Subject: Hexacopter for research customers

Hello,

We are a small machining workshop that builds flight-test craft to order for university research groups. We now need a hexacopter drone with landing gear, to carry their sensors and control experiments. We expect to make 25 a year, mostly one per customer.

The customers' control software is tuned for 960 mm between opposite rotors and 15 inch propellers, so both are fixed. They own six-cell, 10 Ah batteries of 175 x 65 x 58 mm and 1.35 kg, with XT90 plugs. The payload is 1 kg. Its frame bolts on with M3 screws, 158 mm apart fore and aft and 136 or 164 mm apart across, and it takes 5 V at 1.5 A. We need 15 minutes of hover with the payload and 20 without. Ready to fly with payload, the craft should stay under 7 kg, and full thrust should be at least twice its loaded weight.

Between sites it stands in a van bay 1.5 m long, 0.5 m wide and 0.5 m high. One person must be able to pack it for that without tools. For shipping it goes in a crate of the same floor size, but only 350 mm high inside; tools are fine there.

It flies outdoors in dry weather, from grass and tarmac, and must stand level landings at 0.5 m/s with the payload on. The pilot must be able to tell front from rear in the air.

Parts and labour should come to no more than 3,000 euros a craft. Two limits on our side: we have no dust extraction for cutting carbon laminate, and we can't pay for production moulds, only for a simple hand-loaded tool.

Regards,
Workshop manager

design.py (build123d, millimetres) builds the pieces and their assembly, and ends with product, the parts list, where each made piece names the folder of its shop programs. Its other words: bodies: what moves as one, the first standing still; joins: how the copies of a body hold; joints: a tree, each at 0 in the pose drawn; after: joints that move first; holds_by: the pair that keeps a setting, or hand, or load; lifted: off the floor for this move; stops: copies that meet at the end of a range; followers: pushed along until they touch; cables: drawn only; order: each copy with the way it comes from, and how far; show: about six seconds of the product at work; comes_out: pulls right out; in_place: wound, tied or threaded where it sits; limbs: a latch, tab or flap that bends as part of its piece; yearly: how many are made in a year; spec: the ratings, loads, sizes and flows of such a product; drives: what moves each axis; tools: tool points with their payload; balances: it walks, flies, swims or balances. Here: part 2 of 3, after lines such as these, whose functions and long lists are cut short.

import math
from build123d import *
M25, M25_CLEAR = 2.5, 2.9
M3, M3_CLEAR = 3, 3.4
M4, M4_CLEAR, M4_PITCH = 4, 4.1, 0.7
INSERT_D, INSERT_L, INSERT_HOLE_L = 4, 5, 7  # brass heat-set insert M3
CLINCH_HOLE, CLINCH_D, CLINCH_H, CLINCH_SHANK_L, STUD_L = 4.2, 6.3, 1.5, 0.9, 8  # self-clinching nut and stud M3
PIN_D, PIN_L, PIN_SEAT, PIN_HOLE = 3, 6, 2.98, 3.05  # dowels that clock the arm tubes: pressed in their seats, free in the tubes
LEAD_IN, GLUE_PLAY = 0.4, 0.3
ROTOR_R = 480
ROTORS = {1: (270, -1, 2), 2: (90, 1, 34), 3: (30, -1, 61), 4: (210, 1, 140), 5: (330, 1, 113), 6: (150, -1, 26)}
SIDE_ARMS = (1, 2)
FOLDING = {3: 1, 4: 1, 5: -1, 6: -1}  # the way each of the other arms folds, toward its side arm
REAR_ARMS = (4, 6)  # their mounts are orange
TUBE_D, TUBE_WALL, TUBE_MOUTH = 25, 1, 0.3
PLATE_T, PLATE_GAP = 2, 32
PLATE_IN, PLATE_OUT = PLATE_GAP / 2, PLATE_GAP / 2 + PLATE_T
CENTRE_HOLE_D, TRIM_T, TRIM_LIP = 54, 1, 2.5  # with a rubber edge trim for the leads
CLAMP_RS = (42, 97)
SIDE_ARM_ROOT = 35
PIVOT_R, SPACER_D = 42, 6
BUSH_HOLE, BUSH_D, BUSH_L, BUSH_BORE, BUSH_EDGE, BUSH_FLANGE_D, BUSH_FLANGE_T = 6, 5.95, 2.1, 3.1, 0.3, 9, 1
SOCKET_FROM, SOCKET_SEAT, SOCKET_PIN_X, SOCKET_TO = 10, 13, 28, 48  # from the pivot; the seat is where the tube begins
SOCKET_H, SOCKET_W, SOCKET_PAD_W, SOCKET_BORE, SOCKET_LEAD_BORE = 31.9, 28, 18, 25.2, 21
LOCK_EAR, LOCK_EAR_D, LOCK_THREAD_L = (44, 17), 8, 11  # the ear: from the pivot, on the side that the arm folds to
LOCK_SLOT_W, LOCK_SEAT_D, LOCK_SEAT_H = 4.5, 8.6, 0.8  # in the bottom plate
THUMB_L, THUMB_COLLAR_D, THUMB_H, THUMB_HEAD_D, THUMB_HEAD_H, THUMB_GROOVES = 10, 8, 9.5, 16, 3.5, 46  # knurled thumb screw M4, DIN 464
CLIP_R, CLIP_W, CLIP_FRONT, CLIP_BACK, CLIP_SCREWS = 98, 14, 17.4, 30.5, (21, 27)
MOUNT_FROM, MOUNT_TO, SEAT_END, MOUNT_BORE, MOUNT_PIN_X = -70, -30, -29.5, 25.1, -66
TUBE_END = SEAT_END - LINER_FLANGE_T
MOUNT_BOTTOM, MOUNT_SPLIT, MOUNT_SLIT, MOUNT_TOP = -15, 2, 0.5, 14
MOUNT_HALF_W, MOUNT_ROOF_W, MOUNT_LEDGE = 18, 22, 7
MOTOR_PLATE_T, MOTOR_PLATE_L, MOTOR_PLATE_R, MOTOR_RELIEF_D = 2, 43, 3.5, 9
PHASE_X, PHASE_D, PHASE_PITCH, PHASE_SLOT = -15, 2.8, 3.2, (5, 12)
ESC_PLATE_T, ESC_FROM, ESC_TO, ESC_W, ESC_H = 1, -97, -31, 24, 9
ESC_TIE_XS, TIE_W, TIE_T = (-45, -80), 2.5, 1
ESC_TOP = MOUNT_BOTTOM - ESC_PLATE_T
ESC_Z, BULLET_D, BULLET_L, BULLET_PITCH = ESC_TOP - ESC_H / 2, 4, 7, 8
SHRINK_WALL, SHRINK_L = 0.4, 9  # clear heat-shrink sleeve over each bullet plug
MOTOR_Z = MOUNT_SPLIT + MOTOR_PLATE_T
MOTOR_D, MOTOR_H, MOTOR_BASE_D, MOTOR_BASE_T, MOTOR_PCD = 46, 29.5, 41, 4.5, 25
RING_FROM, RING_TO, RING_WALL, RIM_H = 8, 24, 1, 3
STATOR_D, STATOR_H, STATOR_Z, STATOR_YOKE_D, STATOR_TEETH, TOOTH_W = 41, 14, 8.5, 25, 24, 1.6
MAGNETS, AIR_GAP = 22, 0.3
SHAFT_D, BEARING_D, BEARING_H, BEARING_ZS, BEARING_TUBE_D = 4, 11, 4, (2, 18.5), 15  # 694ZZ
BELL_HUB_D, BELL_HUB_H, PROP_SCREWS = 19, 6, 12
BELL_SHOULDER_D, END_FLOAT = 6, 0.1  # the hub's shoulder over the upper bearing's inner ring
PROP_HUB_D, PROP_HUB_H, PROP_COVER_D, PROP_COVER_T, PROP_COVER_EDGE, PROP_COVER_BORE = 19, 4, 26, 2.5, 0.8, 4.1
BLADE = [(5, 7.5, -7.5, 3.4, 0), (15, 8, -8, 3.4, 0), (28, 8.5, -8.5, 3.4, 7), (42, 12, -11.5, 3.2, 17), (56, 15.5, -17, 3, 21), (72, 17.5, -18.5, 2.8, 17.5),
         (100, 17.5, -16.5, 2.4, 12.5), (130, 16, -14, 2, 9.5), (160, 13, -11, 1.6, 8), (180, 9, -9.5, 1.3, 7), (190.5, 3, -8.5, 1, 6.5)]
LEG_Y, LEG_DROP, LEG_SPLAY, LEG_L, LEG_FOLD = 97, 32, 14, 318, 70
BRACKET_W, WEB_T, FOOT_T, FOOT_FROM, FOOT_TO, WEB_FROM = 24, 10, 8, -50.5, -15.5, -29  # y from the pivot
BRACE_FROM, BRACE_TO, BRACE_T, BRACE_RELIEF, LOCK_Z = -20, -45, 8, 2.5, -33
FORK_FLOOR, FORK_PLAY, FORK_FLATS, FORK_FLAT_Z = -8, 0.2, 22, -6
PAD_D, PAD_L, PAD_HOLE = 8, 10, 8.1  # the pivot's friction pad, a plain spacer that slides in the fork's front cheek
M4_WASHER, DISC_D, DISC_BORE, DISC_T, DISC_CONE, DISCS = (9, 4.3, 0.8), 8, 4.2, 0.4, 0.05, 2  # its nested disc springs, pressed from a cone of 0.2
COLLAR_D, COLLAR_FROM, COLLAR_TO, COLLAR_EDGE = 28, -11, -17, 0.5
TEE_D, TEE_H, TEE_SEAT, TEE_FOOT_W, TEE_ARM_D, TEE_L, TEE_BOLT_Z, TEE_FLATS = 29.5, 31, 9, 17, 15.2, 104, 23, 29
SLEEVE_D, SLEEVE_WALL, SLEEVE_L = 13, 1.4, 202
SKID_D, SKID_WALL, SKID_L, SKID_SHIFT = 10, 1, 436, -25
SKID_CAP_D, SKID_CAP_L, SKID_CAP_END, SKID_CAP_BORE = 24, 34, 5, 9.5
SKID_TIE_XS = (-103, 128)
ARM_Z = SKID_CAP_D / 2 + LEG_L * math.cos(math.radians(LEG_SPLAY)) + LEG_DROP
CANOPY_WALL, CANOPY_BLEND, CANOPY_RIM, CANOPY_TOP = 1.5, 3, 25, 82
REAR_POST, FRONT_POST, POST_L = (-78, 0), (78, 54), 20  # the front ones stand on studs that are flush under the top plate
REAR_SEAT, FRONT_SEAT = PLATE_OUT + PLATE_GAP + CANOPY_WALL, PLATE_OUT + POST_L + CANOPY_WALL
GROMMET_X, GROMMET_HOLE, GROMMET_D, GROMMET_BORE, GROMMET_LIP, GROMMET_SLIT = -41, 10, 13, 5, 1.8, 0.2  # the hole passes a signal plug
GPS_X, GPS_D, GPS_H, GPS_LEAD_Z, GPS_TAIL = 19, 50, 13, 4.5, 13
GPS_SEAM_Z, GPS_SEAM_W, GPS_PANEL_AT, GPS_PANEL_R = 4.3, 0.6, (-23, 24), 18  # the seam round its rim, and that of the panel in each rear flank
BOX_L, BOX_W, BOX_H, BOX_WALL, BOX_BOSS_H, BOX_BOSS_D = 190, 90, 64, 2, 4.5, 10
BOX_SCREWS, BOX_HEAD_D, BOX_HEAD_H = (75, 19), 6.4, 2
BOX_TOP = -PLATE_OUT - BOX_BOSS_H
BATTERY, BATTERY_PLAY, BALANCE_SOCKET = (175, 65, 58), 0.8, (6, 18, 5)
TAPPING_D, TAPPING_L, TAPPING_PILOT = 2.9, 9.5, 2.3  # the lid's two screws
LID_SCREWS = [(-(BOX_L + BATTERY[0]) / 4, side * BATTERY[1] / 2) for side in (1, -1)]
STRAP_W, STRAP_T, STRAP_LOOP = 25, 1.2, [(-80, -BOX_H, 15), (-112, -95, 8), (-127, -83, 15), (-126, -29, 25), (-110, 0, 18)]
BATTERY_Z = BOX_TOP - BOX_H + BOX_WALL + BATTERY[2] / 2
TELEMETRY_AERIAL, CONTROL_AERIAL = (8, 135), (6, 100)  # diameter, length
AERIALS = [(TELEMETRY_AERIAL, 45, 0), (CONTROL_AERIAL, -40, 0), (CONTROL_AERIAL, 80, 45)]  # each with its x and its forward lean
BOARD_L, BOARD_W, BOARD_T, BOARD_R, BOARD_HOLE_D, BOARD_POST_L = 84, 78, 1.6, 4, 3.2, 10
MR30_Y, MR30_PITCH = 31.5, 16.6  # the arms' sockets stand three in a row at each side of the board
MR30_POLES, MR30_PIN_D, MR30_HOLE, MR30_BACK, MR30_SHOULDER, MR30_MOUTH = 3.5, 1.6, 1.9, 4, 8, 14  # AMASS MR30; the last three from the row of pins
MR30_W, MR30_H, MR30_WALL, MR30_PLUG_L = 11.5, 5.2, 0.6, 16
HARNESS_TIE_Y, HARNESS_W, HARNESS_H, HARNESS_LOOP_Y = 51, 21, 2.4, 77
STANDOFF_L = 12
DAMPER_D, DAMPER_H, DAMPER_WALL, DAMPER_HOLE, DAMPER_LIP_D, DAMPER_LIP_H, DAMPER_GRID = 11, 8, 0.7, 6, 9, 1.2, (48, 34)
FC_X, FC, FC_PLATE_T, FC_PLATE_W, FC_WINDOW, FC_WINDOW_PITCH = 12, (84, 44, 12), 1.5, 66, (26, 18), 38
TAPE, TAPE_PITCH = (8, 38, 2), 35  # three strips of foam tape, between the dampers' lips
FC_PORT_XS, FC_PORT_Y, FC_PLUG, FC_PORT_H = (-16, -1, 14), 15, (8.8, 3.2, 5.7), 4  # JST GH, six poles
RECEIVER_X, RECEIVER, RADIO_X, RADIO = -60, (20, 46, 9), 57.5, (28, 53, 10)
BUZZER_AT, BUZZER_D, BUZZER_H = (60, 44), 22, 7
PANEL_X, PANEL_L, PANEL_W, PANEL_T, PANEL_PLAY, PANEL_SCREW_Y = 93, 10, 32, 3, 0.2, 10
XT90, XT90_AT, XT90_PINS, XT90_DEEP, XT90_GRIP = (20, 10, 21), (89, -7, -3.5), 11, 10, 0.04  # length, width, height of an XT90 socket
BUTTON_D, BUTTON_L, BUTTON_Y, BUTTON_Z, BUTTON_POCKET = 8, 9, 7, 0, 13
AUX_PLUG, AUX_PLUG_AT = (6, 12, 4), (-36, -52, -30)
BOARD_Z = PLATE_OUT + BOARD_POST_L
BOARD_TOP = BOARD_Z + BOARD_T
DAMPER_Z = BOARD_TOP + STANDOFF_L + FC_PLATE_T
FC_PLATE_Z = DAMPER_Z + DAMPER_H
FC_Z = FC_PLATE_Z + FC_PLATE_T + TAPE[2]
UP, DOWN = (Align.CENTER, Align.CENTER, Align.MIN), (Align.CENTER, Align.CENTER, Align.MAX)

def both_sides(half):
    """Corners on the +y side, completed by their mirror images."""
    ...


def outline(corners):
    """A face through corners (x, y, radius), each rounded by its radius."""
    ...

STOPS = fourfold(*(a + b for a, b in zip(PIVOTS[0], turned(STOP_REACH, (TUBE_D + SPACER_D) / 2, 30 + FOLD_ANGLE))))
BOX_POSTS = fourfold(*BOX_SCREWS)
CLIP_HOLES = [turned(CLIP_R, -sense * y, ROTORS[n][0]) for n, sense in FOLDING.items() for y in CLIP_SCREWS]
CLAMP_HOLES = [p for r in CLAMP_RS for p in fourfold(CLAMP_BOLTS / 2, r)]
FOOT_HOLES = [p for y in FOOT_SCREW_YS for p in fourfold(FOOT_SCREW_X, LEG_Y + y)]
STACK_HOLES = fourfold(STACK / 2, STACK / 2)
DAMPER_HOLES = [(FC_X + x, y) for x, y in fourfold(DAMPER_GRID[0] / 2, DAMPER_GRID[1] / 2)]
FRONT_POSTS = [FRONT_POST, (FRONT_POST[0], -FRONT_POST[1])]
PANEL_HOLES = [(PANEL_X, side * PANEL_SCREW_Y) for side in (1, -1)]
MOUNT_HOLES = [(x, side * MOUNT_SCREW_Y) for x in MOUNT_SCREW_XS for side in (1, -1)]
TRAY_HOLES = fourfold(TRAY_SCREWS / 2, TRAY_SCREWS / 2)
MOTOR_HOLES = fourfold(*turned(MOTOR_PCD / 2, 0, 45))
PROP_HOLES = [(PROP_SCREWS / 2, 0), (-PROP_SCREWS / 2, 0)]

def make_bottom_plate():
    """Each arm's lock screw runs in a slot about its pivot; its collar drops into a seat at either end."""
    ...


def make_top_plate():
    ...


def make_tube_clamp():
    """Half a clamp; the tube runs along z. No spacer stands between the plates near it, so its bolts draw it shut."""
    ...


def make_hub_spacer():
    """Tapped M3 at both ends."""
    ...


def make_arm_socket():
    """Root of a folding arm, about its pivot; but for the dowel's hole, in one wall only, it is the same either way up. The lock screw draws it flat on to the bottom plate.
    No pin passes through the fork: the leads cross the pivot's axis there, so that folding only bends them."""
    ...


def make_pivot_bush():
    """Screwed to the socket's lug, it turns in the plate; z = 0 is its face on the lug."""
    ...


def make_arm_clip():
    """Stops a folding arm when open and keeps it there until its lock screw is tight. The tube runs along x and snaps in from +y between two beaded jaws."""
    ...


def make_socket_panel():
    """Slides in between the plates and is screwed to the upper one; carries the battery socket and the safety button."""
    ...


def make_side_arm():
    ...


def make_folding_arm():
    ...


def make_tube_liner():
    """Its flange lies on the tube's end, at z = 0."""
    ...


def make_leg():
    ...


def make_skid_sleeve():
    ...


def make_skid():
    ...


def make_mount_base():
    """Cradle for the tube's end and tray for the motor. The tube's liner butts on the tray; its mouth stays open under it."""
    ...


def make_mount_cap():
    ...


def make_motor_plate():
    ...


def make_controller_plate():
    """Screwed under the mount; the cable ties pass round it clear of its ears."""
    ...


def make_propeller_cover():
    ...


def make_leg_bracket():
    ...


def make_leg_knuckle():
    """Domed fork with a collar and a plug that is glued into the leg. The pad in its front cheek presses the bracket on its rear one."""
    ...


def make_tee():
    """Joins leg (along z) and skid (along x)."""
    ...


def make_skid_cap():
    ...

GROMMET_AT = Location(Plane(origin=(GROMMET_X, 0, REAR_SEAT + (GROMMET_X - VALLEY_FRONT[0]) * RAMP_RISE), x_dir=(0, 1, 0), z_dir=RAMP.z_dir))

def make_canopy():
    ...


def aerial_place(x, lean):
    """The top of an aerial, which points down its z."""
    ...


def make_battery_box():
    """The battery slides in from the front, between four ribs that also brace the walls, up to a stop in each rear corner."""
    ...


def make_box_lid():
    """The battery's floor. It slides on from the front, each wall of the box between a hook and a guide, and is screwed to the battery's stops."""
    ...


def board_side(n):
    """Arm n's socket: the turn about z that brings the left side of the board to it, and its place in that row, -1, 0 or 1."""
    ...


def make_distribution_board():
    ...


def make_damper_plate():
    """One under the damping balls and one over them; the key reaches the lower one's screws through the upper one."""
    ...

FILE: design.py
# ---- Bought: the motor, in its parts

def make_motor_base():
    with BuildPart() as base:
        Cylinder(MOTOR_BASE_D / 2, MOTOR_BASE_T, align=UP)
        with BuildSketch():
            Circle(MOTOR_D / 2 - 1)
            with PolarLocations(MOTOR_D / 2, 4, 45):
                Rectangle(8, 22, mode=Mode.SUBTRACT)
        extrude(amount=MOTOR_BASE_T)
        with BuildSketch(Plane.XY.offset(MOTOR_BASE_T - 0.5)):
            Circle(MOTOR_D / 2)
            Circle(MOTOR_BASE_D / 2 - 0.5, mode=Mode.SUBTRACT)
        extrude(amount=RING_FROM - MOTOR_BASE_T)
        Cylinder(BEARING_TUBE_D / 2, BEARING_ZS[1] + BEARING_H, align=UP)
        with PolarLocations(-PHASE_X, 4):  # cooling windows; the leads leave through one
            Box(PHASE_SLOT[0] + 1, PHASE_SLOT[1], 2 * MOTOR_BASE_T, mode=Mode.SUBTRACT)
        Hole(BEARING_D / 2 - 1)
        Cylinder(BEARING_D / 2, BEARING_ZS[0] + BEARING_H, align=UP, mode=Mode.SUBTRACT)
        with Locations((0, 0, BEARING_ZS[1])):
            Cylinder(BEARING_D / 2, BEARING_H, align=UP, mode=Mode.SUBTRACT)
        with Locations(*MOTOR_HOLES):
            Hole(M3 / 2)
    return base.part


def make_motor_grommet():
    """Guards the three leads where they leave through the base and the motor plate."""
    with BuildPart() as grommet:
        Box(PHASE_SLOT[0] + 1, PHASE_SLOT[1], MOTOR_BASE_T - 1, align=UP)
        with BuildSketch():
            RectangleRounded(PHASE_SLOT[0] - 0.4, PHASE_SLOT[1] - 0.4, 2)
        extrude(amount=-MOTOR_PLATE_T)
        with BuildSketch():
            SlotCenterToCenter(2 * PHASE_PITCH, PHASE_D + 0.4, rotation=90)
        extrude(amount=MOTOR_BASE_T, both=True, mode=Mode.SUBTRACT)
    return grommet.part


def make_motor_stator():
    with BuildPart() as stator:
        with BuildSketch(Plane.XY.offset(STATOR_Z)):
            Circle(STATOR_D / 2)
            Circle(STATOR_D / 2 - 1, mode=Mode.SUBTRACT)
            with PolarLocations(STATOR_D / 2, STATOR_TEETH, 180 / STATOR_TEETH):
                Rectangle(3, 1.2, mode=Mode.SUBTRACT)
            with PolarLocations(STATOR_D / 4, STATOR_TEETH):
                Rectangle(STATOR_D / 2 - 1, TOOTH_W)
            Circle(STATOR_YOKE_D / 2)
            Circle(BEARING_TUBE_D / 2, mode=Mode.SUBTRACT)
        extrude(amount=STATOR_H)
    return stator.part


def make_motor_windings():
    inner, outer, end_turn = STATOR_YOKE_D / 2 + 0.6, STATOR_D / 2 - 1.3, 1.6
    with BuildPart() as coil:
        with BuildSketch(Plane.YZ.offset(inner)):
            RectangleRounded(2 * TOOTH_W, STATOR_H + 2 * end_turn, 1.2)
            Rectangle(TOOTH_W, STATOR_H, mode=Mode.SUBTRACT)
        extrude(amount=outer - inner)
    with BuildPart() as windings:
        with Locations((0, 0, STATOR_Z + STATOR_H / 2)):
            with PolarLocations(0, STATOR_TEETH):
                add(coil.part)
        with BuildSketch(Plane.XY.offset(STATOR_Z - end_turn - 0.6)):  # the wires from coil to coil
            Circle(-PHASE_X + 1.5)
            Circle(-PHASE_X - 1.5, mode=Mode.SUBTRACT)
        extrude(amount=1)
    return windings.part


def make_motor_magnet_ring():
    with BuildPart() as ring:
        with BuildSketch(Plane.XY.offset(RING_FROM)):
            Circle(MOTOR_D / 2)
            Circle(MOTOR_D / 2 - RING_WALL, mode=Mode.SUBTRACT)
        extrude(amount=RING_TO - RING_FROM)
        with PolarLocations(STATOR_D / 2 + AIR_GAP, MAGNETS):
            with Locations((0, 0, STATOR_Z)):
                Box(1.5, 4.6, STATOR_H, align=(Align.MIN, Align.CENTER, Align.MIN))
    return ring.part


def make_motor_bell():
    """Rim, hub and three forked spokes. The shoulder under the hub carries the rotor on the upper bearing."""
    r, hub, rim = MOTOR_D / 2, BELL_HUB_D / 2, RING_TO + RIM_H
    shoulder = BEARING_ZS[1] + BEARING_H + END_FLOAT
    with BuildPart() as bell:
        with BuildSketch(Plane.XZ):
            Polygon((SHAFT_D / 2, shoulder), (BELL_SHOULDER_D / 2, shoulder), (BELL_SHOULDER_D / 2, MOTOR_H - BELL_HUB_H),
                    (hub - 1, MOTOR_H - BELL_HUB_H), (hub + 2, RING_TO + 1.5), (r - 2, RING_TO + 0.8), (r - 2, RING_TO), (r, RING_TO),
                    (r, rim - 0.8), (r - 0.8, rim), (r - 2.5, rim), (hub + 1, MOTOR_H - 1), (hub, MOTOR_H), (SHAFT_D / 2, MOTOR_H), align=None)
        revolve(axis=Axis.Z)
        with BuildSketch():
            Circle(r - 2.2)
            Circle(hub + 1.2, mode=Mode.SUBTRACT)
            for spoke in (30, 150, 270):
                for side in (1, -1):
                    with Locations(Rot(0, 0, spoke) * Pos(hub, 0) * Rot(0, 0, side * 32)):
                        Rectangle(r, 3.2, align=(Align.MIN, Align.CENTER), mode=Mode.SUBTRACT)
        extrude(amount=MOTOR_H, mode=Mode.SUBTRACT)
        with Locations(*PROP_HOLES):
            Hole(M3 / 2)
    return bell.part


def make_motor_shaft():
    """With its circlip under the lower bearing."""
    with BuildPart() as shaft:
        with Locations((0, 0, 0.4)):
            Cylinder(SHAFT_D / 2, MOTOR_H + PROP_HUB_H + PROP_COVER_T, align=UP)
        chamfer(shaft.edges().filter_by(GeomType.CIRCLE), LEAD_IN)
        with Locations((0, 0, BEARING_ZS[0])):
            Cylinder(3.2, 0.6, align=DOWN)
    return shaft.part


def sleeve(outer, bore, length):
    with BuildPart() as piece:
        Cylinder(outer / 2, length, align=UP)
        Hole(bore / 2)
    return piece.part


def make_motor_bearing_outer_ring():
    return sleeve(BEARING_D, 6.8, BEARING_H)


def make_motor_bearing_inner_ring():
    return sleeve(6.6, SHAFT_D, BEARING_H)


# ---- Bought: propellers, speed controllers, avionics

def blade_section(radius, lead, trail, thick, angle, sense):
    """A cambered aerofoil across the blade; its leading edge is the high one."""
    chord, rise = lead - trail, math.tan(math.radians(angle))
    camber = 0.04 * chord * min(angle / 8, 1)

    def point(t, side):
        y = lead - t * chord
        half = thick / 2 * (2.6 * math.sqrt(t) * (1 - t) * (1 - 0.12 * t) + 0.25 * t)
        return radius, sense * y, PROP_HUB_H / 2 + y * rise + 4 * camber * t * (1 - t) + side * half

    steps = (0.03, 0.12, 0.3, 0.55, 0.8, 1)
    points = [*[point(t, 1) for t in reversed(steps)], point(0, 1), *[point(t, -1) for t in steps]]
    return Face(Wire([Edge.make_spline([Vector(p) for p in points], parameters=list(range(len(points)))), Edge.make_line(points[-1], points[0])]))


def propeller(sense):
    with BuildPart() as blade:
        loft([blade_section(*row, sense) for row in BLADE])
    with BuildPart() as prop:
        Cylinder(PROP_HUB_D / 2, PROP_HUB_H, align=UP)
        with PolarLocations(0, 2):
            add(blade.part)
        Hole(SHAFT_D / 2 + 0.025)
        with Locations(*PROP_HOLES):
            Hole(M3_CLEAR / 2)
    return prop.part


def make_anticlockwise_propeller():
    return propeller(1)


def make_clockwise_propeller():
    return propeller(-1)


def case(size, radius):
    """A plain case with rounded edges, about its middle."""
    with BuildPart() as piece:
        Box(*size)
        fillet(piece.edges(), radius)
    return piece.part


def make_speed_controller():
    return case((ESC_TO - ESC_FROM, ESC_W, ESC_H), 2)


def make_bullet_plug():
    with BuildPart() as plug:
        Cylinder(BULLET_D / 2, BULLET_L, align=UP)
        chamfer(plug.edges().sort_by(Axis.Z)[-1], 0.6)
    return plug.part


def band(inside, width, thickness, head=None):
    """A strap drawn round a section; head: place and size of its lock or buckle."""
    with BuildPart() as strap:
        with BuildSketch():
            add(inside)
            offset(amount=thickness)
            add(inside, mode=Mode.SUBTRACT)
        extrude(amount=width / 2, both=True)
        if head:
            with Locations(head[0]):
                Box(*head[1])
    return strap.part


def make_controller_tie():
    inside = outline(both_sides([(ESC_W / 2, (ESC_H + ESC_PLATE_T) / 2, 0.1), (-ESC_W / 2, (ESC_H + ESC_PLATE_T) / 2, 0.1)]))
    return band(inside, TIE_W, TIE_T, ((ESC_W / 2 + 1.9, -5.2), (3.6, 4, 4.7)))


def make_skid_tie():
    with BuildSketch() as inside:
        Circle(SKID_D / 2)
    return band(inside.sketch, TIE_W, TIE_T, ((0, SKID_D / 2 + 1.9), (5, 3.6, 4.7)))


def make_harness_tie():
    """Through the top plate and over nine leads."""
    inside = outline(both_sides([(HARNESS_W / 2, (PLATE_T + HARNESS_H) / 2, 0.1), (-HARNESS_W / 2, (PLATE_T + HARNESS_H) / 2, 0.1)]))
    return band(inside, TIE_W, TIE_T, ((HARNESS_W / 2 - 1.5, (PLATE_T + HARNESS_H) / 2 + 1.9), (5, 3.6, 4.7)))


def make_lid_strap():
    """Drawn tight lengthwise round box and lid, it presses the battery on its stops; its tail makes a loop to pull at the rear."""
    front = [(BATTERY[0] / 2, 0, 0.1), (BATTERY[0] / 2, -BOX_H, 0.1)]
    loops = [band(outline([*front, *rear]), STRAP_W, STRAP_T) for rear in ([(-BOX_L / 2, -BOX_H, 0.1), (-BOX_L / 2, 0, 0.1)], STRAP_LOOP)]
    with BuildPart() as strap:
        add(loops)
    return strap.part


def make_battery():
    """With the socket for the charger's balance lead in its front face."""
    with BuildPart() as pack:
        add(case(BATTERY, 3))
        with Locations((BATTERY[0] / 2 - BALANCE_SOCKET[0] / 2, -STRAP_W + 3, 0)):
            Box(BALANCE_SOCKET[0], BALANCE_SOCKET[2], BALANCE_SOCKET[1], mode=Mode.SUBTRACT)
    return pack.part


def mr30_nose(grow=0):
    """The socket's nose, across its mouth; two cut corners key it."""
    with BuildSketch() as nose:
        with Locations((0, MR30_H / 2)):
            Rectangle(MR30_W - 2 * MR30_WALL + grow, MR30_H - 2 * MR30_WALL + grow)
        chamfer(nose.vertices().group_by(Axis.X)[0], 1)
    return nose.sketch


def make_arm_lead_socket():
    """About its middle pin, on the board's top; its mouth is at +y."""
    with BuildPart() as socket:
        with Locations((0, MR30_BACK)):
            Box(MR30_W, MR30_SHOULDER - MR30_BACK, MR30_H, align=(Align.CENTER, Align.MIN, Align.MIN))
        extrude(Plane.XZ.offset(-MR30_SHOULDER) * mr30_nose(), amount=MR30_MOUTH - MR30_SHOULDER, dir=(0, 1, 0))
        with GridLocations(MR30_POLES, 0, 3, 1):
            with Locations((0, 0, (MR30_H + MR30_PIN_D) / 2)):
                Cylinder(MR30_PIN_D / 2, MR30_H + 1, align=DOWN)
            with Locations((0, MR30_BACK / 2, MR30_H / 2)):
                Box(MR30_PIN_D - 0.4, MR30_BACK, MR30_PIN_D - 0.4)
    return socket.part


def make_arm_lead_plug():
    """About the same point as its socket."""
    with BuildPart() as plug:
        with Locations((0, MR30_SHOULDER)):
            Box(MR30_W, MR30_PLUG_L, MR30_H, align=(Align.CENTER, Align.MIN, Align.MIN))
        fillet(plug.edges().filter_by(Axis.Y), MR30_WALL)
        extrude(Plane.XZ.offset(-MR30_SHOULDER) * mr30_nose(-XT90_GRIP), amount=MR30_MOUTH - MR30_SHOULDER, dir=(0, 1, 0), mode=Mode.SUBTRACT)
    return plug.part


FC_PORTS = [(x, side * FC_PORT_Y) for side in (-1, 1) for x in FC_PORT_XS]


def make_flight_controller():
    """Stands on its foam tape; six keyed sockets in its top."""
    with BuildPart() as unit:
        with Locations((FC_X, 0, FC[2] / 2)):
            add(case(FC, 2))
        with Locations((FC_X, 0)):
            with GridLocations(TAPE_PITCH, 0, 3, 1):
                Box(*TAPE, align=DOWN)
        with Locations(*[(x, y, FC[2]) for x, y in FC_PORTS]):
            Box(FC_PLUG[0], FC_PLUG[1], FC_PORT_H, align=DOWN, mode=Mode.SUBTRACT)
    return unit.part


def make_signal_plug():
    with BuildPart() as plug:
        Box(*FC_PLUG, align=UP)
        with Locations((0, FC_PLUG[1] / 2, FC_PLUG[2])):  # latch
            Box(4, 2, FC_PLUG[2] - FC_PORT_H - 0.2, align=DOWN)
    return plug.part


def satellite_dome(inset):
    r, rim = GPS_D / 2 - inset, GPS_SEAM_Z + GPS_SEAM_W / 2
    with BuildPart() as dome:
        with BuildSketch(Plane.XZ):
            with BuildLine():
                Polyline((0, GPS_H - inset), (0, 0), (r - 2, 0), (r, 2), (r, rim - GPS_SEAM_W), (r - 0.5, GPS_SEAM_Z), (r, rim))
                Spline((r, rim), (r - 6, GPS_H - inset - 2.5), (0, GPS_H - inset), tangents=((0, 1), (-1, 0)))
            make_face()
        revolve(axis=Axis.Z)
    return dome.part


def make_satellite_receiver():
    r = GPS_D / 2
    with BuildPart() as puck:
        add(satellite_dome(0))
        with BuildSketch(Plane.XY.offset(GPS_SEAM_Z)):
            with Locations(GPS_PANEL_AT, (GPS_PANEL_AT[0], -GPS_PANEL_AT[1])):
                Circle(GPS_PANEL_R + GPS_SEAM_W)
                Circle(GPS_PANEL_R, mode=Mode.SUBTRACT)
        extrude(amount=GPS_H, mode=Mode.SUBTRACT)
        add(satellite_dome(GPS_SEAM_W))
        with Locations(Plane.ZY.offset(r - 3).shift_origin((3 - r, 0, GPS_LEAD_Z))):  # ribbed strain relief
            Cone(3.4, 2, GPS_TAIL + 3, align=UP)
            with Locations((0, 0, 7), (0, 0, 10), (0, 0, 13)):
                Cylinder(3.4, 1.4)
    return puck.part


def make_grommet():
    """Slit, so that it goes round a lead which has its plug."""
    with BuildPart() as grommet:
        with Locations((0, 0, GROMMET_LIP / 2), (0, 0, -CANOPY_WALL - GROMMET_LIP / 2)):
            Cylinder(GROMMET_D / 2, GROMMET_LIP)
        fillet(grommet.edges().filter_by(GeomType.CIRCLE), 0.4 * GROMMET_LIP)
        Cylinder(GROMMET_HOLE / 2, CANOPY_WALL, align=DOWN)
        Hole(GROMMET_BORE / 2)
        Box(GROMMET_SLIT, GROMMET_D, GROMMET_D, align=(Align.CENTER, Align.MIN, Align.CENTER), mode=Mode.SUBTRACT)
    return grommet.part


def make_control_receiver():
    return case(RECEIVER, 1.5)


def make_telemetry_radio():
    return case(RADIO, 1.5)


def aerial(d, length):
    """A sleeve dipole in its sheath."""
    with BuildPart() as rod:
        Cylinder(d / 2, length, align=DOWN)
        fillet(rod.edges().sort_by(Axis.Z)[0], 0.4 * d)
    return rod.part


def make_telemetry_aerial():
    return aerial(*TELEMETRY_AERIAL)


def make_control_aerial():
    return aerial(*CONTROL_AERIAL)


def make_buzzer():
    with BuildPart() as buzzer:
        Cylinder(BUZZER_D / 2, BUZZER_H, align=UP)
        with Locations((0, 0, BUZZER_H)):
            Hole(1.5, 2)
    return buzzer.part


def make_safety_button():
    with BuildPart() as button:
        Cylinder(BUTTON_D / 2, BUTTON_L, align=DOWN)
        Cylinder(BUTTON_D / 2 + 1, 1.5, align=UP)
        Cylinder(BUTTON_D / 2 - 1, 3.5, align=UP)
    return button.part


def make_battery_socket():
    with BuildPart() as socket:
        Box(*XT90)
        fillet(socket.edges().filter_by(Axis.X), 1.5)
        with Locations((XT90[0] / 2, 0, 0)):
            Box(2 * XT90_DEEP, XT90[1] - 2, XT90[2] - 2, mode=Mode.SUBTRACT)
    return socket.part


def make_battery_plug():
    with BuildPart() as plug:
        Box(*XT90, align=(Align.MIN, Align.CENTER, Align.CENTER))
        fillet(plug.edges().filter_by(Axis.X), 1.5)
        Box(2 * XT90_DEEP, XT90[1] - 2 + XT90_GRIP, XT90[2] - 2)
    return plug.part


def make_payload_plug():
    return case(AUX_PLUG, 0.6)


# ---- Bought: fasteners. Heads: diameter, height, key

BUTTON_HEADS = {M25: (4.7, 1.4, 1.5), M3: (5.7, 1.65, 2), M4: (7.6, 2.2, 2.5)}
CAP_HEADS = {M25: (4.5, 2.5, 2), M3: (5.5, 3, 2.5)}
NUTS = {M25: (5, 2, 2.75), M3: (5.5, 2.4, 4), M4: (7, 3.2, 5)}  # across flats, height, height with a nylon ring


def screw(d, length, heads=BUTTON_HEADS):
    across_head, height, key = heads[d]
    r = across_head / 2
    with BuildPart() as piece:
        with BuildSketch(Plane.XZ):
            with BuildLine():
                Polyline((0, height), (0, -length), (0.38 * d, -length), (d / 2, 0.12 * d - length), (d / 2, 0), (r, 0), (r, 0.15 * height))
                if heads is BUTTON_HEADS:
                    RadiusArc((r, 0.15 * height), (0.62 * key, height), -1.1 * r)
                    Line((0.62 * key, height), (0, height))
                else:
                    Polyline((r, 0.15 * height), (r, 0.9 * height), (r - 0.1 * height, height), (0, height))
            make_face()
        revolve(axis=Axis.Z)
        with BuildSketch(Plane.XY.offset(height)):
            RegularPolygon(key / 2, 6, major_radius=False)
        extrude(amount=-0.55 * height, mode=Mode.SUBTRACT)
    return piece.part


def nut(d, nylon_ring=False):
    flats, hexagon, height = NUTS[d]
    with BuildPart() as piece:
        with BuildSketch():
            RegularPolygon(flats / 2, 6, major_radius=False)
        extrude(amount=hexagon)
        if nylon_ring:
            Cylinder(0.47 * flats, height, align=UP)
        Hole(d / 2)
    return piece.part


def make_arm_lock_screw():
    with BuildPart() as piece:
        with Locations((0, 0, THUMB_H)):
            Cylinder(THUMB_HEAD_D / 2, THUMB_HEAD_H, align=DOWN)
        chamfer(piece.edges().filter_by(GeomType.CIRCLE), LEAD_IN)
        with Locations((0, 0, THUMB_H)), PolarLocations(THUMB_HEAD_D / 2, THUMB_GROOVES):
            Box(0.6, 0.6, THUMB_HEAD_H, rotation=(0, 0, 45), align=DOWN, mode=Mode.SUBTRACT)
        Cylinder(THUMB_COLLAR_D / 2, THUMB_H, align=UP)
        Cylinder(M4 / 2, THUMB_L, align=DOWN)
        chamfer(piece.faces().sort_by(Axis.Z)[0].edges(), 0.6 * M4_PITCH)
    return piece.part


def make_lid_screw():
    """Pan head, for plastics."""
    with BuildPart() as piece:
        with BuildSketch(Plane.XZ):
            Polygon((0, -TAPPING_L), (0.3, -TAPPING_L), (TAPPING_D / 2, 0.8 * TAPPING_D - TAPPING_L), (TAPPING_D / 2, 0), (2.75, 0), (2.75, 1.4), (1.8, 2.4), (0, 2.4), align=None)
        revolve(axis=Axis.Z)
        with Locations((0, 0, 2.4)), PolarLocations(0, 2, angular_range=180):
            Box(2.8, 0.6, 1.4, align=DOWN, mode=Mode.SUBTRACT)
    return piece.part


def make_disc_spring():
    """As pressed."""
    with BuildPart() as disc:
        with BuildSketch(Plane.XZ):
            Polygon((DISC_D / 2, 0), (DISC_D / 2, DISC_T), (DISC_BORE / 2, DISC_CONE + DISC_T), (DISC_BORE / 2, DISC_CONE), align=None)
        revolve(axis=Axis.Z)
    return disc.part


def make_clinch_nut():
    with BuildPart() as piece:
        Cylinder(CLINCH_D / 2, CLINCH_H, align=UP)
        Cylinder(CLINCH_HOLE / 2, CLINCH_SHANK_L, align=DOWN)
        Hole(M3 / 2)
    return piece.part


def make_post_stud():
    """Its flat head is sunk in the plate, and isn't drawn"""
    with BuildPart() as stud:
        Cylinder(M3 / 2, STUD_L, align=UP)
        chamfer(stud.edges().sort_by(Axis.Z)[-1], 0.12 * M3)
    return stud.part


def make_insert():
    with BuildPart() as insert:
        Cylinder(INSERT_D / 2, INSERT_L, align=DOWN)
        Hole(M3 / 2)
    return insert.part


def make_dowel():
    with BuildPart() as pin:
        Cylinder(PIN_D / 2, PIN_L, align=UP)
        chamfer(pin.edges().filter_by(GeomType.CIRCLE), 0.3)
    return pin.part


def make_standoff():
    flats, stud, pitch = 5.5, 6, 0.5
    with BuildPart() as standoff:
        Cylinder(0.59 * flats, STANDOFF_L, align=UP)
        chamfer(standoff.edges().filter_by(GeomType.CIRCLE), 0.08 * flats)
        with BuildSketch():
            RegularPolygon(flats / 2, 6, major_radius=False, rotation=30)
        extrude(amount=STANDOFF_L, mode=Mode.INTERSECT)
        with Locations((0, 0, STANDOFF_L)):
            Hole(M3 / 2, stud)
        Cylinder(M3 / 2 - 0.65 * pitch, 1.5 * pitch, align=DOWN)  # undercut
        with Locations((0, 0, -1.5 * pitch)):
            Cylinder(M3 / 2, stud - 1.5 * pitch, align=DOWN)
        chamfer(standoff.edges().group_by(Axis.Z)[0], 0.6 * pitch)
    return standoff.part


def make_damper():
    """Hollow ball with a neck and a lip at each end. Four of them carry the flight controller at 21 to 24 Hz in bounce, pitch and roll;
    the rotors turn at 62 Hz in hover and 44 Hz at half of that thrust."""
    neck, lip, end = DAMPER_HOLE / 2, DAMPER_LIP_D / 2, FC_PLATE_T + DAMPER_LIP_H
    with BuildPart() as damper:
        with BuildSketch(Plane.XZ):
            with BuildLine():
                for z, side in ((0, -1), (DAMPER_H, 1)):
                    Polyline((lip - 0.5, z), (neck, z), (neck, z + side * FC_PLATE_T), (lip, z + side * FC_PLATE_T), (lip - 0.5, z + side * end),
                             (neck - DAMPER_WALL, z + side * end), (neck - DAMPER_WALL, z - side * DAMPER_WALL), (lip - 0.5 - DAMPER_WALL / 2, z - side * DAMPER_WALL))
                ThreePointArc((lip - 0.5, 0), (DAMPER_D / 2, DAMPER_H / 2), (lip - 0.5, DAMPER_H))
                ThreePointArc((lip - 0.5 - DAMPER_WALL / 2, DAMPER_WALL), (DAMPER_D / 2 - DAMPER_WALL, DAMPER_H / 2), (lip - 0.5 - DAMPER_WALL / 2, DAMPER_H - DAMPER_WALL))
            make_face()
        revolve(axis=Axis.Z)
    return damper.part


def make_edge_trim():
    """A rubber U section, pushed on round a plate's centre hole."""
    r = CENTRE_HOLE_D / 2
    with BuildPart() as trim:
        with BuildSketch(Plane.XZ):
            with Locations((r - TRIM_T, PLATE_T / 2)):
                RectangleRounded(TRIM_T + TRIM_LIP, PLATE_T + 2 * TRIM_T, 0.4, align=(Align.MIN, Align.CENTER))
            with Locations((r, 0)):
                Rectangle(2 * TRIM_LIP, PLATE_T, align=(Align.MIN, Align.MIN), mode=Mode.SUBTRACT)
        revolve(axis=Axis.Z)
    return trim.part


# ---- Where things sit

HUB = Pos(0, 0, ARM_Z)
FLIP = Rot(180, 0, 0)
ARM = {n: HUB * Rot(0, 0, bearing) for n, (bearing, _, _) in ROTORS.items()}
TIP = {n: ARM[n] * Pos(ROTOR_R, 0, 0) for n in ROTORS}
MOTOR = {n: TIP[n] * Pos(0, 0, MOTOR_Z) for n in ROTORS}
BELL = {n: MOTOR[n] * Rot(0, 0, blades - bearing) for n, (bearing, _, blades) in ROTORS.items()}
PROP = {n: BELL[n] * Pos(0, 0, MOTOR_H) for n in ROTORS}
CLIP = {n: ARM[n] * Pos(CLIP_R, 0, 0) * Rot(0, 0, 0 if sense > 0 else 180) for n, sense in FOLDING.items()}
SOCKET = {n: ARM[n] * Pos(PIVOT_R, 0, 0) * Rot(0 if sense > 0 else 180, 0, 0) for n, sense in FOLDING.items()}
LOCK = {n: ARM[n] * Pos(PIVOT_R + LOCK_EAR[0], sense * LOCK_EAR[1], LOCK_SEAT_H - PLATE_OUT) * FLIP for n, sense in FOLDING.items()}
ROOT = {n: ARM[n] * Pos(SIDE_ARM_ROOT if n in SIDE_ARMS else PIVOT_R + SOCKET_SEAT, 0, 0) for n in ROTORS}
SIDE = {n: HUB * Rot(0, 0, board_side(n)[0]) for n in ROTORS}  # y toward the edge of the board where the arm plugs in
PLUG = {n: SIDE[n] * Pos(board_side(n)[1] * MR30_PITCH, MR30_Y, BOARD_TOP) for n in ROTORS}
FRONT_ARMS = [n for n in ROTORS if n not in REAR_ARMS]
HANDS = {sense: [n for n in ROTORS if ROTORS[n][1] == sense] for sense in (1, -1)}
GEAR = {1: HUB * Rot(0, 0, 180) * Pos(0, LEG_Y, -LEG_DROP), 2: HUB * Pos(0, LEG_Y, -LEG_DROP)}  # right, left
LEG = {n: place * Rot(LEG_SPLAY, 0, 0) for n, place in GEAR.items()}
TEE = {n: place * Pos(0, 0, -LEG_L) for n, place in LEG.items()}
SKID = {1: TEE[1] * Rot(0, 0, 180), 2: TEE[2]}  # x forward
KNUCKLE = {n: place * Pos(0, 0, LEG_L) for n, place in SKID.items()}
OUTWARD, INWARD = Rot(-90, 0, 0), Rot(90, 0, 0)  # z along +y, z along -y
FORWARD, REARWARD = Rot(0, 90, 0), Rot(0, -90, 0)
BOX = HUB * Pos(0, 0, BOX_TOP)
AERIAL = [BOX * aerial_place(x, lean) for _, x, lean in AERIALS]
ACROSS = Location(Plane.YZ)


def on_hub(points, z, turn=Location()):
    return [HUB * Pos(x, y, z) * turn for x, y in points]


def on_each(places, points, z, turn=Location()):
    return [place * Pos(x, y, z) * turn for place in places.values() for x, y in points]


if __name__ == "__main__":
    clamp, spacer, socket, clip, insert, pin = make_tube_clamp(), make_hub_spacer(), make_arm_socket(), make_arm_clip(), make_insert(), make_dowel()
    bush, thumb_screw, liner, lead_socket, lead_plug = make_pivot_bush(), make_arm_lock_screw(), make_tube_liner(), make_arm_lead_socket(), make_arm_lead_plug()
    side_arm, folding_arm, mount_base, mount_cap = make_side_arm(), make_folding_arm(), make_mount_base(), make_mount_cap()
    motor_plate, esc_plate, esc, bullet, esc_tie = make_motor_plate(), make_controller_plate(), make_speed_controller(), make_bullet_plug(), make_controller_tie()
    motor_base, stator, windings, ring, bell, shaft = make_motor_base(), make_motor_stator(), make_motor_windings(), make_motor_magnet_ring(), make_motor_bell(), make_motor_shaft()
    outer_ring, inner_ring, motor_grommet = make_motor_bearing_outer_ring(), make_motor_bearing_inner_ring(), make_motor_grommet()
    ccw_prop, cw_prop, cover = make_anticlockwise_propeller(), make_clockwise_propeller(), make_propeller_cover()
    bracket, knuckle, leg, tee, skid_sleeve, skid = make_leg_bracket(), make_leg_knuckle(), make_leg(), make_tee(), make_skid_sleeve(), make_skid()
    skid_cap, skid_tie, harness_tie, standoff, damper, plug = make_skid_cap(), make_skid_tie(), make_harness_tie(), make_standoff(), make_damper(), make_signal_plug()
    post, board_post, washer = sleeve(SPACER_D, M3, POST_L), sleeve(SPACER_D, M3, BOARD_POST_L), sleeve(7, 3.2, 0.5)
    shrink, pad, m4_washer, disc = sleeve(BULLET_D + 2 * SHRINK_WALL, BULLET_D, SHRINK_L), sleeve(PAD_D, M4_WASHER[1], PAD_L), sleeve(*M4_WASHER), make_disc_spring()
    m25x6, m25x12, m25x20, m4x35 = screw(M25, 6), screw(M25, 12, CAP_HEADS), screw(M25, 20), screw(M4, 35)
    m3x6, m3x8, m3x12, m3x35 = (screw(M3, length) for length in (6, 8, 12, 35))
    m3x40, lid_screw, m25_nut, m3_nut, m3_lock_nut, m4_lock_nut = screw(M3, 40, CAP_HEADS), make_lid_screw(), nut(M25), nut(M3), nut(M3, True), nut(M4, True)
    m3_clinch, stud, trim, damper_plate, control_aerial = make_clinch_nut(), make_post_stud(), make_edge_trim(), make_damper_plate(), make_control_aerial()
    pivot_faces = [SOCKET[n] * turn * Pos(0, 0, SOCKET_H / 2) for up in (-1, 1) for n, sense in FOLDING.items() for turn in [Location() if sense == up else FLIP]]
    bullets = on_each(TIP, [(ESC_TO, k * BULLET_PITCH) for k in (-1, 0, 1)], ESC_Z, FORWARD)
    pad_end = WEB_T / 2 + PAD_L
    disc_seat = pad_end + M4_WASHER[2]
    canopy_seats = [(*REAR_POST, REAR_SEAT), *[(x, y, FRONT_SEAT) for x, y in FRONT_POSTS]]
    skid_ends = [Pos(SKID_SHIFT + side * (SKID_L / 2 + SKID_CAP_END), 0, 0) * turn for side, turn in ((-1, FORWARD), (1, REARWARD))]

    assembly = Compound(children=[
        HUB * Pos(0, 0, -PLATE_OUT) * make_bottom_plate(),  # Bottom plate-1
        HUB * Pos(0, 0, PLATE_IN) * make_top_plate(),  # Top plate-1
        *[ARM[n] * Pos(r, 0, 0) * Rot(half, 0, 0) * ACROSS * clamp for half in (180, 0) for n in SIDE_ARMS for r in CLAMP_RS],  # Tube clamp
        *[place * m3x40 for place in on_hub(CLAMP_HOLES, PLATE_OUT)],  # Clamp bolt
        *[place * m3_nut for place in on_hub(CLAMP_HOLES, -PLATE_OUT, FLIP)],  # Clamp nut, thread lock
        *[place * spacer for place in on_hub(BOX_POSTS, -PLATE_IN) + on_hub([REAR_POST], PLATE_OUT)],  # Hub spacer
        *[place * post for place in on_hub(STOPS, PLATE_IN - POST_L)],  # Stop post
        *[place * m3x8 for place in on_hub([*STOPS, *BOX_POSTS], PLATE_OUT)],  # Spacer screw, thread lock
        *[CLIP[n] * clip for n in FOLDING],  # Arm clip
        *[place * insert for place in on_hub(CLIP_HOLES, -PLATE_IN, FLIP) + on_hub(CLIP_HOLES, PLATE_IN)],  # Clip insert
        *[place * m3x8 for place in on_hub(CLIP_HOLES, -PLATE_OUT, FLIP) + on_hub(CLIP_HOLES, PLATE_OUT)],  # Clip screw, thread lock
        *[ROOT[n] * side_arm for n in SIDE_ARMS],  # Side arm
        *[ARM[n] * Pos(CLAMP_RS[0], 0, -PLATE_IN) * pin for n in SIDE_ARMS],  # Clamp pin
        *[SOCKET[n] * socket for n in FOLDING],  # Arm socket
        *[ROOT[n] * folding_arm for n in FOLDING],  # Folding arm

        *[SOCKET[n] * Pos(SOCKET_PIN_X, 0, SOCKET_H / 2 - PIN_L) * pin for n in FOLDING],  # Socket pin
        *[place * liner for n in ROTORS for place in (ROOT[n] * REARWARD, TIP[n] * Pos(TUBE_END, 0, 0) * FORWARD)],  # Tube liner
        *[place * bush for place in pivot_faces],  # Pivot bush
        *[place * Pos(0, 0, BUSH_L + BUSH_FLANGE_T) * m3x8 for place in pivot_faces],  # Pivot screw, thread lock
        *[LOCK[n] * thumb_screw for n in FOLDING],  # Arm lock screw, thread lock
        *[HUB * Pos(0, 0, z) * trim for z in (-PLATE_OUT, PLATE_IN)],  # Edge trim
        *[TIP[n] * mount_base for n in FRONT_ARMS],  # Black mount base
        *[TIP[n] * mount_base for n in REAR_ARMS],  # Orange mount base
        *[TIP[n] * Pos(MOUNT_PIN_X, 0, MOUNT_BOTTOM) * pin for n in ROTORS],  # Mount pin
        *[TIP[n] * mount_cap for n in FRONT_ARMS],  # Black mount cap
        *[TIP[n] * mount_cap for n in REAR_ARMS],  # Orange mount cap
        *[place * m25x12 for place in on_each(TIP, MOUNT_HOLES, MOUNT_LEDGE)],  # Mount screw, thread lock
        *[TIP[n] * Pos(0, 0, MOUNT_SPLIT) * motor_plate for n in ROTORS],  # Motor plate
        *[place * m25x6 for place in on_each(TIP, TRAY_HOLES, MOTOR_Z)],  # Tray screw, thread lock
        *[place * m3x6 for place in on_each(TIP, MOTOR_HOLES, MOUNT_SPLIT, FLIP)],  # Motor screw, thread lock
        *[TIP[n] * Pos(0, 0, ESC_TOP) * esc_plate for n in ROTORS],  # Controller plate
        *[place * m25x6 for place in on_each(TIP, MOUNT_HOLES, ESC_TOP, FLIP)],  # Controller plate screw, thread lock
        *[TIP[n] * Pos((ESC_FROM + ESC_TO) / 2, 0, ESC_Z) * esc for n in ROTORS],  # Speed controller
        *[place * bullet for place in bullets],  # Bullet plug
        *[place * shrink for place in bullets],  # Bullet sleeve
        *[place * esc_tie for place in on_each(TIP, [(x, 0) for x in ESC_TIE_XS], ESC_Z + ESC_PLATE_T / 2, ACROSS)],  # Controller tie
        *[MOTOR[n] * motor_base for n in ROTORS],  # Motor base
        *[MOTOR[n] * Pos(PHASE_X, 0, 0) * motor_grommet for n in ROTORS],  # Motor grommet
        *[MOTOR[n] * stator for n in ROTORS],  # Motor stator
        *[MOTOR[n] * windings for n in ROTORS],  # Motor windings
        *[MOTOR[n] * Pos(0, 0, z) * outer_ring for n in ROTORS for z in BEARING_ZS],  # Motor bearing outer ring
        *[BELL[n] * Pos(0, 0, z) * inner_ring for n in ROTORS for z in BEARING_ZS],  # Motor bearing inner ring
        *[BELL[n] * shaft for n in ROTORS],  # Motor shaft
        *[BELL[n] * bell for n in ROTORS],  # Motor bell
        *[BELL[n] * ring for n in ROTORS],  # Motor magnet ring
        *[PROP[n] * ccw_prop for n in HANDS[1]],  # Anticlockwise propeller
        *[PROP[n] * cw_prop for n in HANDS[-1]],  # Clockwise propeller
        *[PROP[n] * Pos(0, 0, PROP_HUB_H) * cover for n in ROTORS],  # Propeller cover
        *[place * m3x12 for place in on_each(PROP, PROP_HOLES, PROP_HUB_H + PROP_COVER_T)],  # Propeller screw, thread lock
        *[GEAR[n] * bracket for n in GEAR],  # Leg bracket
        *[place * m3_clinch for place in on_hub(FOOT_HOLES, -PLATE_IN)],  # Bracket nut
        *[place * m3x12 for place in on_hub(FOOT_HOLES, -PLATE_OUT - FOOT_T, FLIP)],  # Bracket screw, thread lock
        *[KNUCKLE[n] * knuckle for n in GEAR],  # Leg knuckle
        *[KNUCKLE[n] * Pos(-FORK_FLATS / 2, 0, 0) * REARWARD * m4x35 for n in GEAR],  # Leg pivot bolt
        *[KNUCKLE[n] * Pos(WEB_T / 2, 0, 0) * FORWARD * pad for n in GEAR],  # Leg friction pad
        *[KNUCKLE[n] * Pos(pad_end, 0, 0) * FORWARD * m4_washer for n in GEAR],  # Leg pivot washer
        *[KNUCKLE[n] * Pos(disc_seat + k * DISC_T, 0, 0) * FORWARD * disc for n in GEAR for k in range(DISCS)],  # Leg disc spring
        *[KNUCKLE[n] * Pos(disc_seat + DISCS * DISC_T + DISC_CONE, 0, 0) * FORWARD * m4_lock_nut for n in GEAR],  # Leg pivot nut
        *[LEG[n] * Pos(0, 0, COLLAR_TO) * Rot(0, 0, 90) * FORWARD * leg for n in GEAR],  # Leg
        *[LEG[n] * Pos(0, TUBE_D / 2, LOCK_Z) * OUTWARD * m3x35 for n in GEAR],  # Leg lock screw, thread lock
        *[TEE[n] * tee for n in GEAR],  # Tee
        *[TEE[n] * Pos(0, TEE_FLATS / 2, TEE_BOLT_Z) * OUTWARD * m3x35 for n in GEAR],  # Tee bolt
        *[TEE[n] * Pos(0, -TEE_FLATS / 2, TEE_BOLT_Z) * INWARD * m3_lock_nut for n in GEAR],  # Tee nut
        *[SKID[n] * Pos(-SLEEVE_L / 2, 0, 0) * OUTWARD * skid_sleeve for n in GEAR],  # Skid sleeve
        *[SKID[n] * Pos(SKID_SHIFT - SKID_L / 2, 0, 0) * OUTWARD * skid for n in GEAR],  # Skid
        *[TEE[n] * Pos(0, TEE_FOOT_W / 2, 0) * OUTWARD * m25x20 for n in GEAR],  # Skid bolt
        *[TEE[n] * Pos(0, -TEE_FOOT_W / 2, 0) * INWARD * m25_nut for n in GEAR],  # Skid nut, thread lock
        *[SKID[n] * end * skid_cap for n in GEAR for end in skid_ends],  # Skid cap
        *[SKID[2] * Pos(x, 0, 0) * ACROSS * skid_tie for x in SKID_TIE_XS],  # Skid tie
        BOX * make_battery_box(),  # Battery box-1
        BOX * make_box_lid(),  # Box lid-1
        *[place * m3x12 for place in on_hub(BOX_POSTS, BOX_TOP - BOX_WALL + BOX_HEAD_H, FLIP)],  # Box screw, thread lock
        *[place * lid_screw for place in on_hub(LID_SCREWS, BOX_TOP - BOX_H, FLIP)],  # Lid screw
        HUB * Pos(0, 0, BATTERY_Z) * make_battery(),  # Battery-1
        BOX * INWARD * make_lid_strap(),  # Lid strap-1
        AERIAL[0] * make_telemetry_aerial(),  # Telemetry aerial-1
        *[place * control_aerial for place in AERIAL[1:]],  # Control aerial
        HUB * Pos(PANEL_X, 0, 0) * make_socket_panel(),  # Socket panel-1
        *[place * insert for place in on_hub(PANEL_HOLES, PLATE_IN)],  # Panel insert
        *[place * m3x8 for place in on_hub(PANEL_HOLES, PLATE_OUT)],  # Panel screw, thread lock
        HUB * Pos(XT90_AT) * make_battery_socket(),  # Battery socket-1
        HUB * Pos(XT90_AT) * Pos(XT90[0] / 2, 0, 0) * make_battery_plug(),  # Battery plug-1
        HUB * Pos(PANEL_X + PANEL_L / 2, BUTTON_Y, BUTTON_Z) * FORWARD * make_safety_button(),  # Safety button-1
        HUB * Pos(AUX_PLUG_AT) * make_payload_plug(),  # Payload plug-1
        *[place * board_post for place in on_hub(STACK_HOLES, PLATE_OUT)],  # Board post
        *[place * stud for place in on_hub(FRONT_POSTS, PLATE_IN)],  # Post stud
        *[place * post for place in on_hub(FRONT_POSTS, PLATE_OUT)],  # Canopy post, thread lock
        *[place * m3x6 for place in on_hub([*STACK_HOLES, REAR_POST], PLATE_IN, FLIP)],  # Post screw, thread lock
        HUB * Pos(0, 0, BOARD_Z) * make_distribution_board(),  # Distribution board-1
        *[PLUG[n] * lead_socket for n in ROTORS],  # Arm lead socket
        *[PLUG[n] * lead_plug for n in ROTORS],  # Arm lead plug
        *[SIDE[n] * Pos(0, HARNESS_TIE_Y, PLATE_IN + (PLATE_T + HARNESS_H) / 2) * INWARD * harness_tie for n in SIDE_ARMS],  # Harness tie
        *[place * standoff for place in on_hub(STACK_HOLES, BOARD_TOP)],  # Standoff, thread lock
        *[HUB * Pos(0, 0, z) * damper_plate for z in (DAMPER_Z - FC_PLATE_T, FC_PLATE_Z)],  # Damper plate
        *[place * m3x6 for place in on_hub(STACK_HOLES, DAMPER_Z)],  # Damper plate screw, thread lock
        *[place * damper for place in on_hub(DAMPER_HOLES, DAMPER_Z)],  # Damper
        HUB * Pos(0, 0, FC_Z) * make_flight_controller(),  # Flight controller-1
        *[place * plug for place in on_hub(FC_PORTS, FC_Z + FC[2] - FC_PORT_H)],  # Signal plug
        HUB * Pos(RECEIVER_X, 0, PLATE_OUT + RECEIVER[2] / 2) * make_control_receiver(),  # Control receiver-1
        HUB * Pos(RADIO_X, 0, PLATE_OUT + RADIO[2] / 2) * make_telemetry_radio(),  # Telemetry radio-1
        HUB * Pos(*BUZZER_AT, PLATE_OUT) * make_buzzer(),  # Buzzer-1
        HUB * make_canopy(),  # Canopy-1
        HUB * GROMMET_AT * make_grommet(),  # Grommet-1
        HUB * Pos(GPS_X, 0, CANOPY_TOP) * make_satellite_receiver(),  # Satellite receiver-1
        *[HUB * Pos(seat) * washer for seat in canopy_seats],  # Canopy washer
        *[HUB * Pos(seat) * Pos(0, 0, 0.5) * m3x8 for seat in canopy_seats],  # Canopy screw, thread lock
    ])


# ---- The product

def names(piece, *numbers):
    return [f"{piece}-{k}" for k in numbers]


def span(piece, first, last):
    return names(piece, *range(first, last + 1))


def share(piece, n, each):
    """The copies that belong to arm or leg n, which has each of them."""
    return span(piece, (n - 1) * each + 1, n * each)


def point(place, x=0, y=0, z=0):
    return [round(v, 4) for v in (place * Pos(x, y, z)).position]


def way(place, x=0, y=0, z=0):
    return [round(v, 6) for v in ((place * Pos(x, y, z)).position - place.position).normalized()]


def made(folder, material, finish, **more):
    return {"folder": folder, "material": material, "finish": finish, **more}


def unit(name, material, finish, grams, **more):
    return {"bought": name, "material": material, "finish": finish, "grams": grams, **more}


def standard(name, finish="blackened steel"):
    return {"bought": name, "finish": finish}


def threads(d, spots, start, end, male=False):
    return [{"male": male, "d": d, "pitch": {M25: 0.45, M3: 0.5, M4: M4_PITCH}[d], "from": [x, y, start], "to": [x, y, end]} for x, y in spots]


def put(copies, toward, travel=40):
    return {"put": copies, "from": list(toward), "travel": travel}


def mount(n, half):
    colour, arms = ("Orange", REAR_ARMS) if n in REAR_ARMS else ("Black", FRONT_ARMS)
    return f"{colour} mount {half}-{arms.index(n) + 1}"


def prop(n):
    sense = ROTORS[n][1]
    return f"{'Anticlockwise' if sense > 0 else 'Clockwise'} propeller-{HANDS[sense].index(n) + 1}"


def arm_tube(n):
    return f"Side arm-{n}" if n in SIDE_ARMS else f"Folding arm-{FOLD_NUMBER[n]}"


def arm_lock(n):
    return f"Arm lock screw{LOCKED}-{FOLD_NUMBER[n]}"


def leg_lock(n):
    return f"Leg lock screw{LOCKED}-{n}"


def arm_body(n):
    return "frame" if n in SIDE_ARMS else f"arm {n}"


def motor_fixed(n):
    return [f"Motor base-{n}", f"Motor grommet-{n}", f"Motor stator-{n}", f"Motor windings-{n}", *share("Motor bearing outer ring", n, 2)]


def motor_turning(n):
    return [f"Motor bell-{n}", f"Motor magnet ring-{n}", f"Motor shaft-{n}", *share("Motor bearing inner ring", n, 2)]


def controller(n):
    return [f"Speed controller-{n}", *share("Bullet plug", n, 3)]


def pivot_copies(n, upper):
    """A folding arm's bush and screw in one of the plates."""
    return [f"{piece}-{FOLD_NUMBER[n] + upper * len(FOLDING)}" for piece in ("Pivot bush", "Pivot screw" + LOCKED)]


def arm_copies(n):
    screws = [c for piece in ("Mount screw", "Tray screw", "Motor screw", "Controller plate screw") for c in share(piece + LOCKED, n, 4)]
    return [arm_tube(n), f"Arm socket-{FOLD_NUMBER[n]}", f"Socket pin-{FOLD_NUMBER[n]}", *pivot_copies(n, False), *pivot_copies(n, True), *share("Tube liner", n, 2),
            mount(n, "base"), mount(n, "cap"), f"Mount pin-{n}", f"Motor plate-{n}", f"Controller plate-{n}",
            *controller(n), *share("Bullet sleeve", n, 3), *share("Controller tie", n, 2), *motor_fixed(n), *screws]


def leg_copies(n):
    pieces = ("Leg knuckle", "Leg pivot bolt", "Leg friction pad", "Leg pivot washer", "Leg pivot nut", "Leg", "Tee", "Tee bolt", "Tee nut", "Skid sleeve", "Skid", "Skid bolt", "Skid nut" + LOCKED)
    return [*[f"{piece}-{n}" for piece in pieces], *share("Leg disc spring", n, DISCS), *share("Skid cap", n, 2), *(span("Skid tie", 1, 2) if n == 2 else [])]


def arm_tip_steps(n):
    """The motor goes on the mount's base at the bench; this is pushed on the tube, pinned and clamped, and the controller's plate shuts the pin in."""
    out = way(ARM[n], x=1)
    return [{"group": f"mount {n}", "steps": [
                {"put": [mount(n, "base")]}, put([f"Motor plate-{n}"], ABOVE), put(share("Tray screw" + LOCKED, n, 4), ABOVE),
                put(motor_fixed(n) + motor_turning(n), ABOVE), put(share("Motor screw" + LOCKED, n, 4), BELOW)]},
            put([f"@mount {n}"], out, 90), put([f"Mount pin-{n}"], BELOW), put([mount(n, "cap")], ABOVE), put(share("Mount screw" + LOCKED, n, 4), ABOVE),
            put([f"Controller plate-{n}"], BELOW), put(share("Controller plate screw" + LOCKED, n, 4), BELOW), put(controller(n), BELOW), put(share("Bullet sleeve", n, 3), out, 12),
            {"put": share("Controller tie", n, 2), "in_place": "tied"}]


def lined_tube_steps(n):
    root, tip = share("Tube liner", n, 2)
    return [{"put": [arm_tube(n)]}, put([root], way(ARM[n], x=-1)), put([tip], way(ARM[n], x=1))]


def folding_arm_steps(n):
    k, (bush, bolt) = FOLD_NUMBER[n], pivot_copies(n, False)
    return [{"group": f"arm {n}", "steps": [*lined_tube_steps(n), put([f"Arm socket-{k}"], way(ARM[n], x=-1)), put([f"Socket pin-{k}"], way(SOCKET[n], z=1))]},
            put([f"@arm {n}"], ABOVE), put([bush], BELOW), put([bolt], BELOW),
            {"group": f"clip {n}", "steps": [{"put": [f"Arm clip-{k}"]}, put(share("Clip insert", k, 2), BELOW), put(share("Clip insert", k + 4, 2), ABOVE)]},
            put([f"@clip {n}"], way(ARM[n], x=1), 380)]


def side_arm_steps(n):
    inner, outer = share("Tube clamp", n, 2)
    return [{"group": f"pinned clamp {n}", "steps": [{"put": [inner]}, put([f"Clamp pin-{n}"], BELOW)]}, put([f"@pinned clamp {n}"], ABOVE), put([outer], ABOVE),
            {"group": f"arm {n}", "steps": lined_tube_steps(n)}, put([f"@arm {n}"], ABOVE)]


def leg_steps(n):
    down, out, back = way(LEG[n], z=-1), way(LEG[n], y=1), way(LEG[n], y=-1)
    steps = [{"put": [f"Leg-{n}"]}, put([f"Leg knuckle-{n}"], way(LEG[n], z=1)), put([f"Tee-{n}"], down), put([f"Tee bolt-{n}"], out), put([f"Tee nut-{n}"], back),
             put([f"Skid sleeve-{n}"], AHEAD, 170), put([f"Skid-{n}"], AHEAD, 360), put([f"Skid bolt-{n}"], out), put([f"Skid nut{LOCKED}-{n}"], back),
             put([f"Skid cap-{2 * n - 1}"], BEHIND), put([f"Skid cap-{2 * n}"], AHEAD)]
    stack = [f"Leg friction pad-{n}", f"Leg pivot washer-{n}", *share("Leg disc spring", n, DISCS), f"Leg pivot nut-{n}"]
    return [{"group": f"leg {n}", "steps": steps}, put([f"@leg {n}"], way(GEAR[n], y=1)), put([f"Leg pivot bolt-{n}"], BEHIND), *[put([copy], AHEAD, 25) for copy in stack],
            put([leg_lock(n)], out)]


def cable(d, colour, *stretches):
    """Each stretch: a body, its place, and points (x, y, z, direction) in that place."""
    return {"d": d, "finish": colour + " plastic", "through": [[body, point(place, *p[:3]), way(place, *p[3])] for body, place, points in stretches for p in points]}


def bent(d, *corners):
    """Points and directions along a lead of diameter d that runs straight from corner to corner and rounds each."""
    corners, radius = [Vector(corner) for corner in corners], BEND * d
    ways = [(b - a).normalized() for a, b in zip(corners, corners[1:])]
    points = [(corners[0], ways[0])]
    for corner, before, after in zip(corners[1:], ways, ways[1:]):
        half = math.radians(before.get_angle(after)) / 2
        reach = max(radius * math.tan(half), d / 2)
        middle = [(corner + (after - before).normalized() * reach * math.tan(half / 2), before + after)] if half > math.pi / 6 else []
        points += [(corner - before * reach, before), *middle, (corner + after * reach, after)]
    return [(*p, tuple(along)) for p, along in [*points, (corners[-1], ways[-1])]]


def hub_cable(d, colour, *corners):
    return cable(d, colour, ("frame", HUB, bent(d, *corners)))
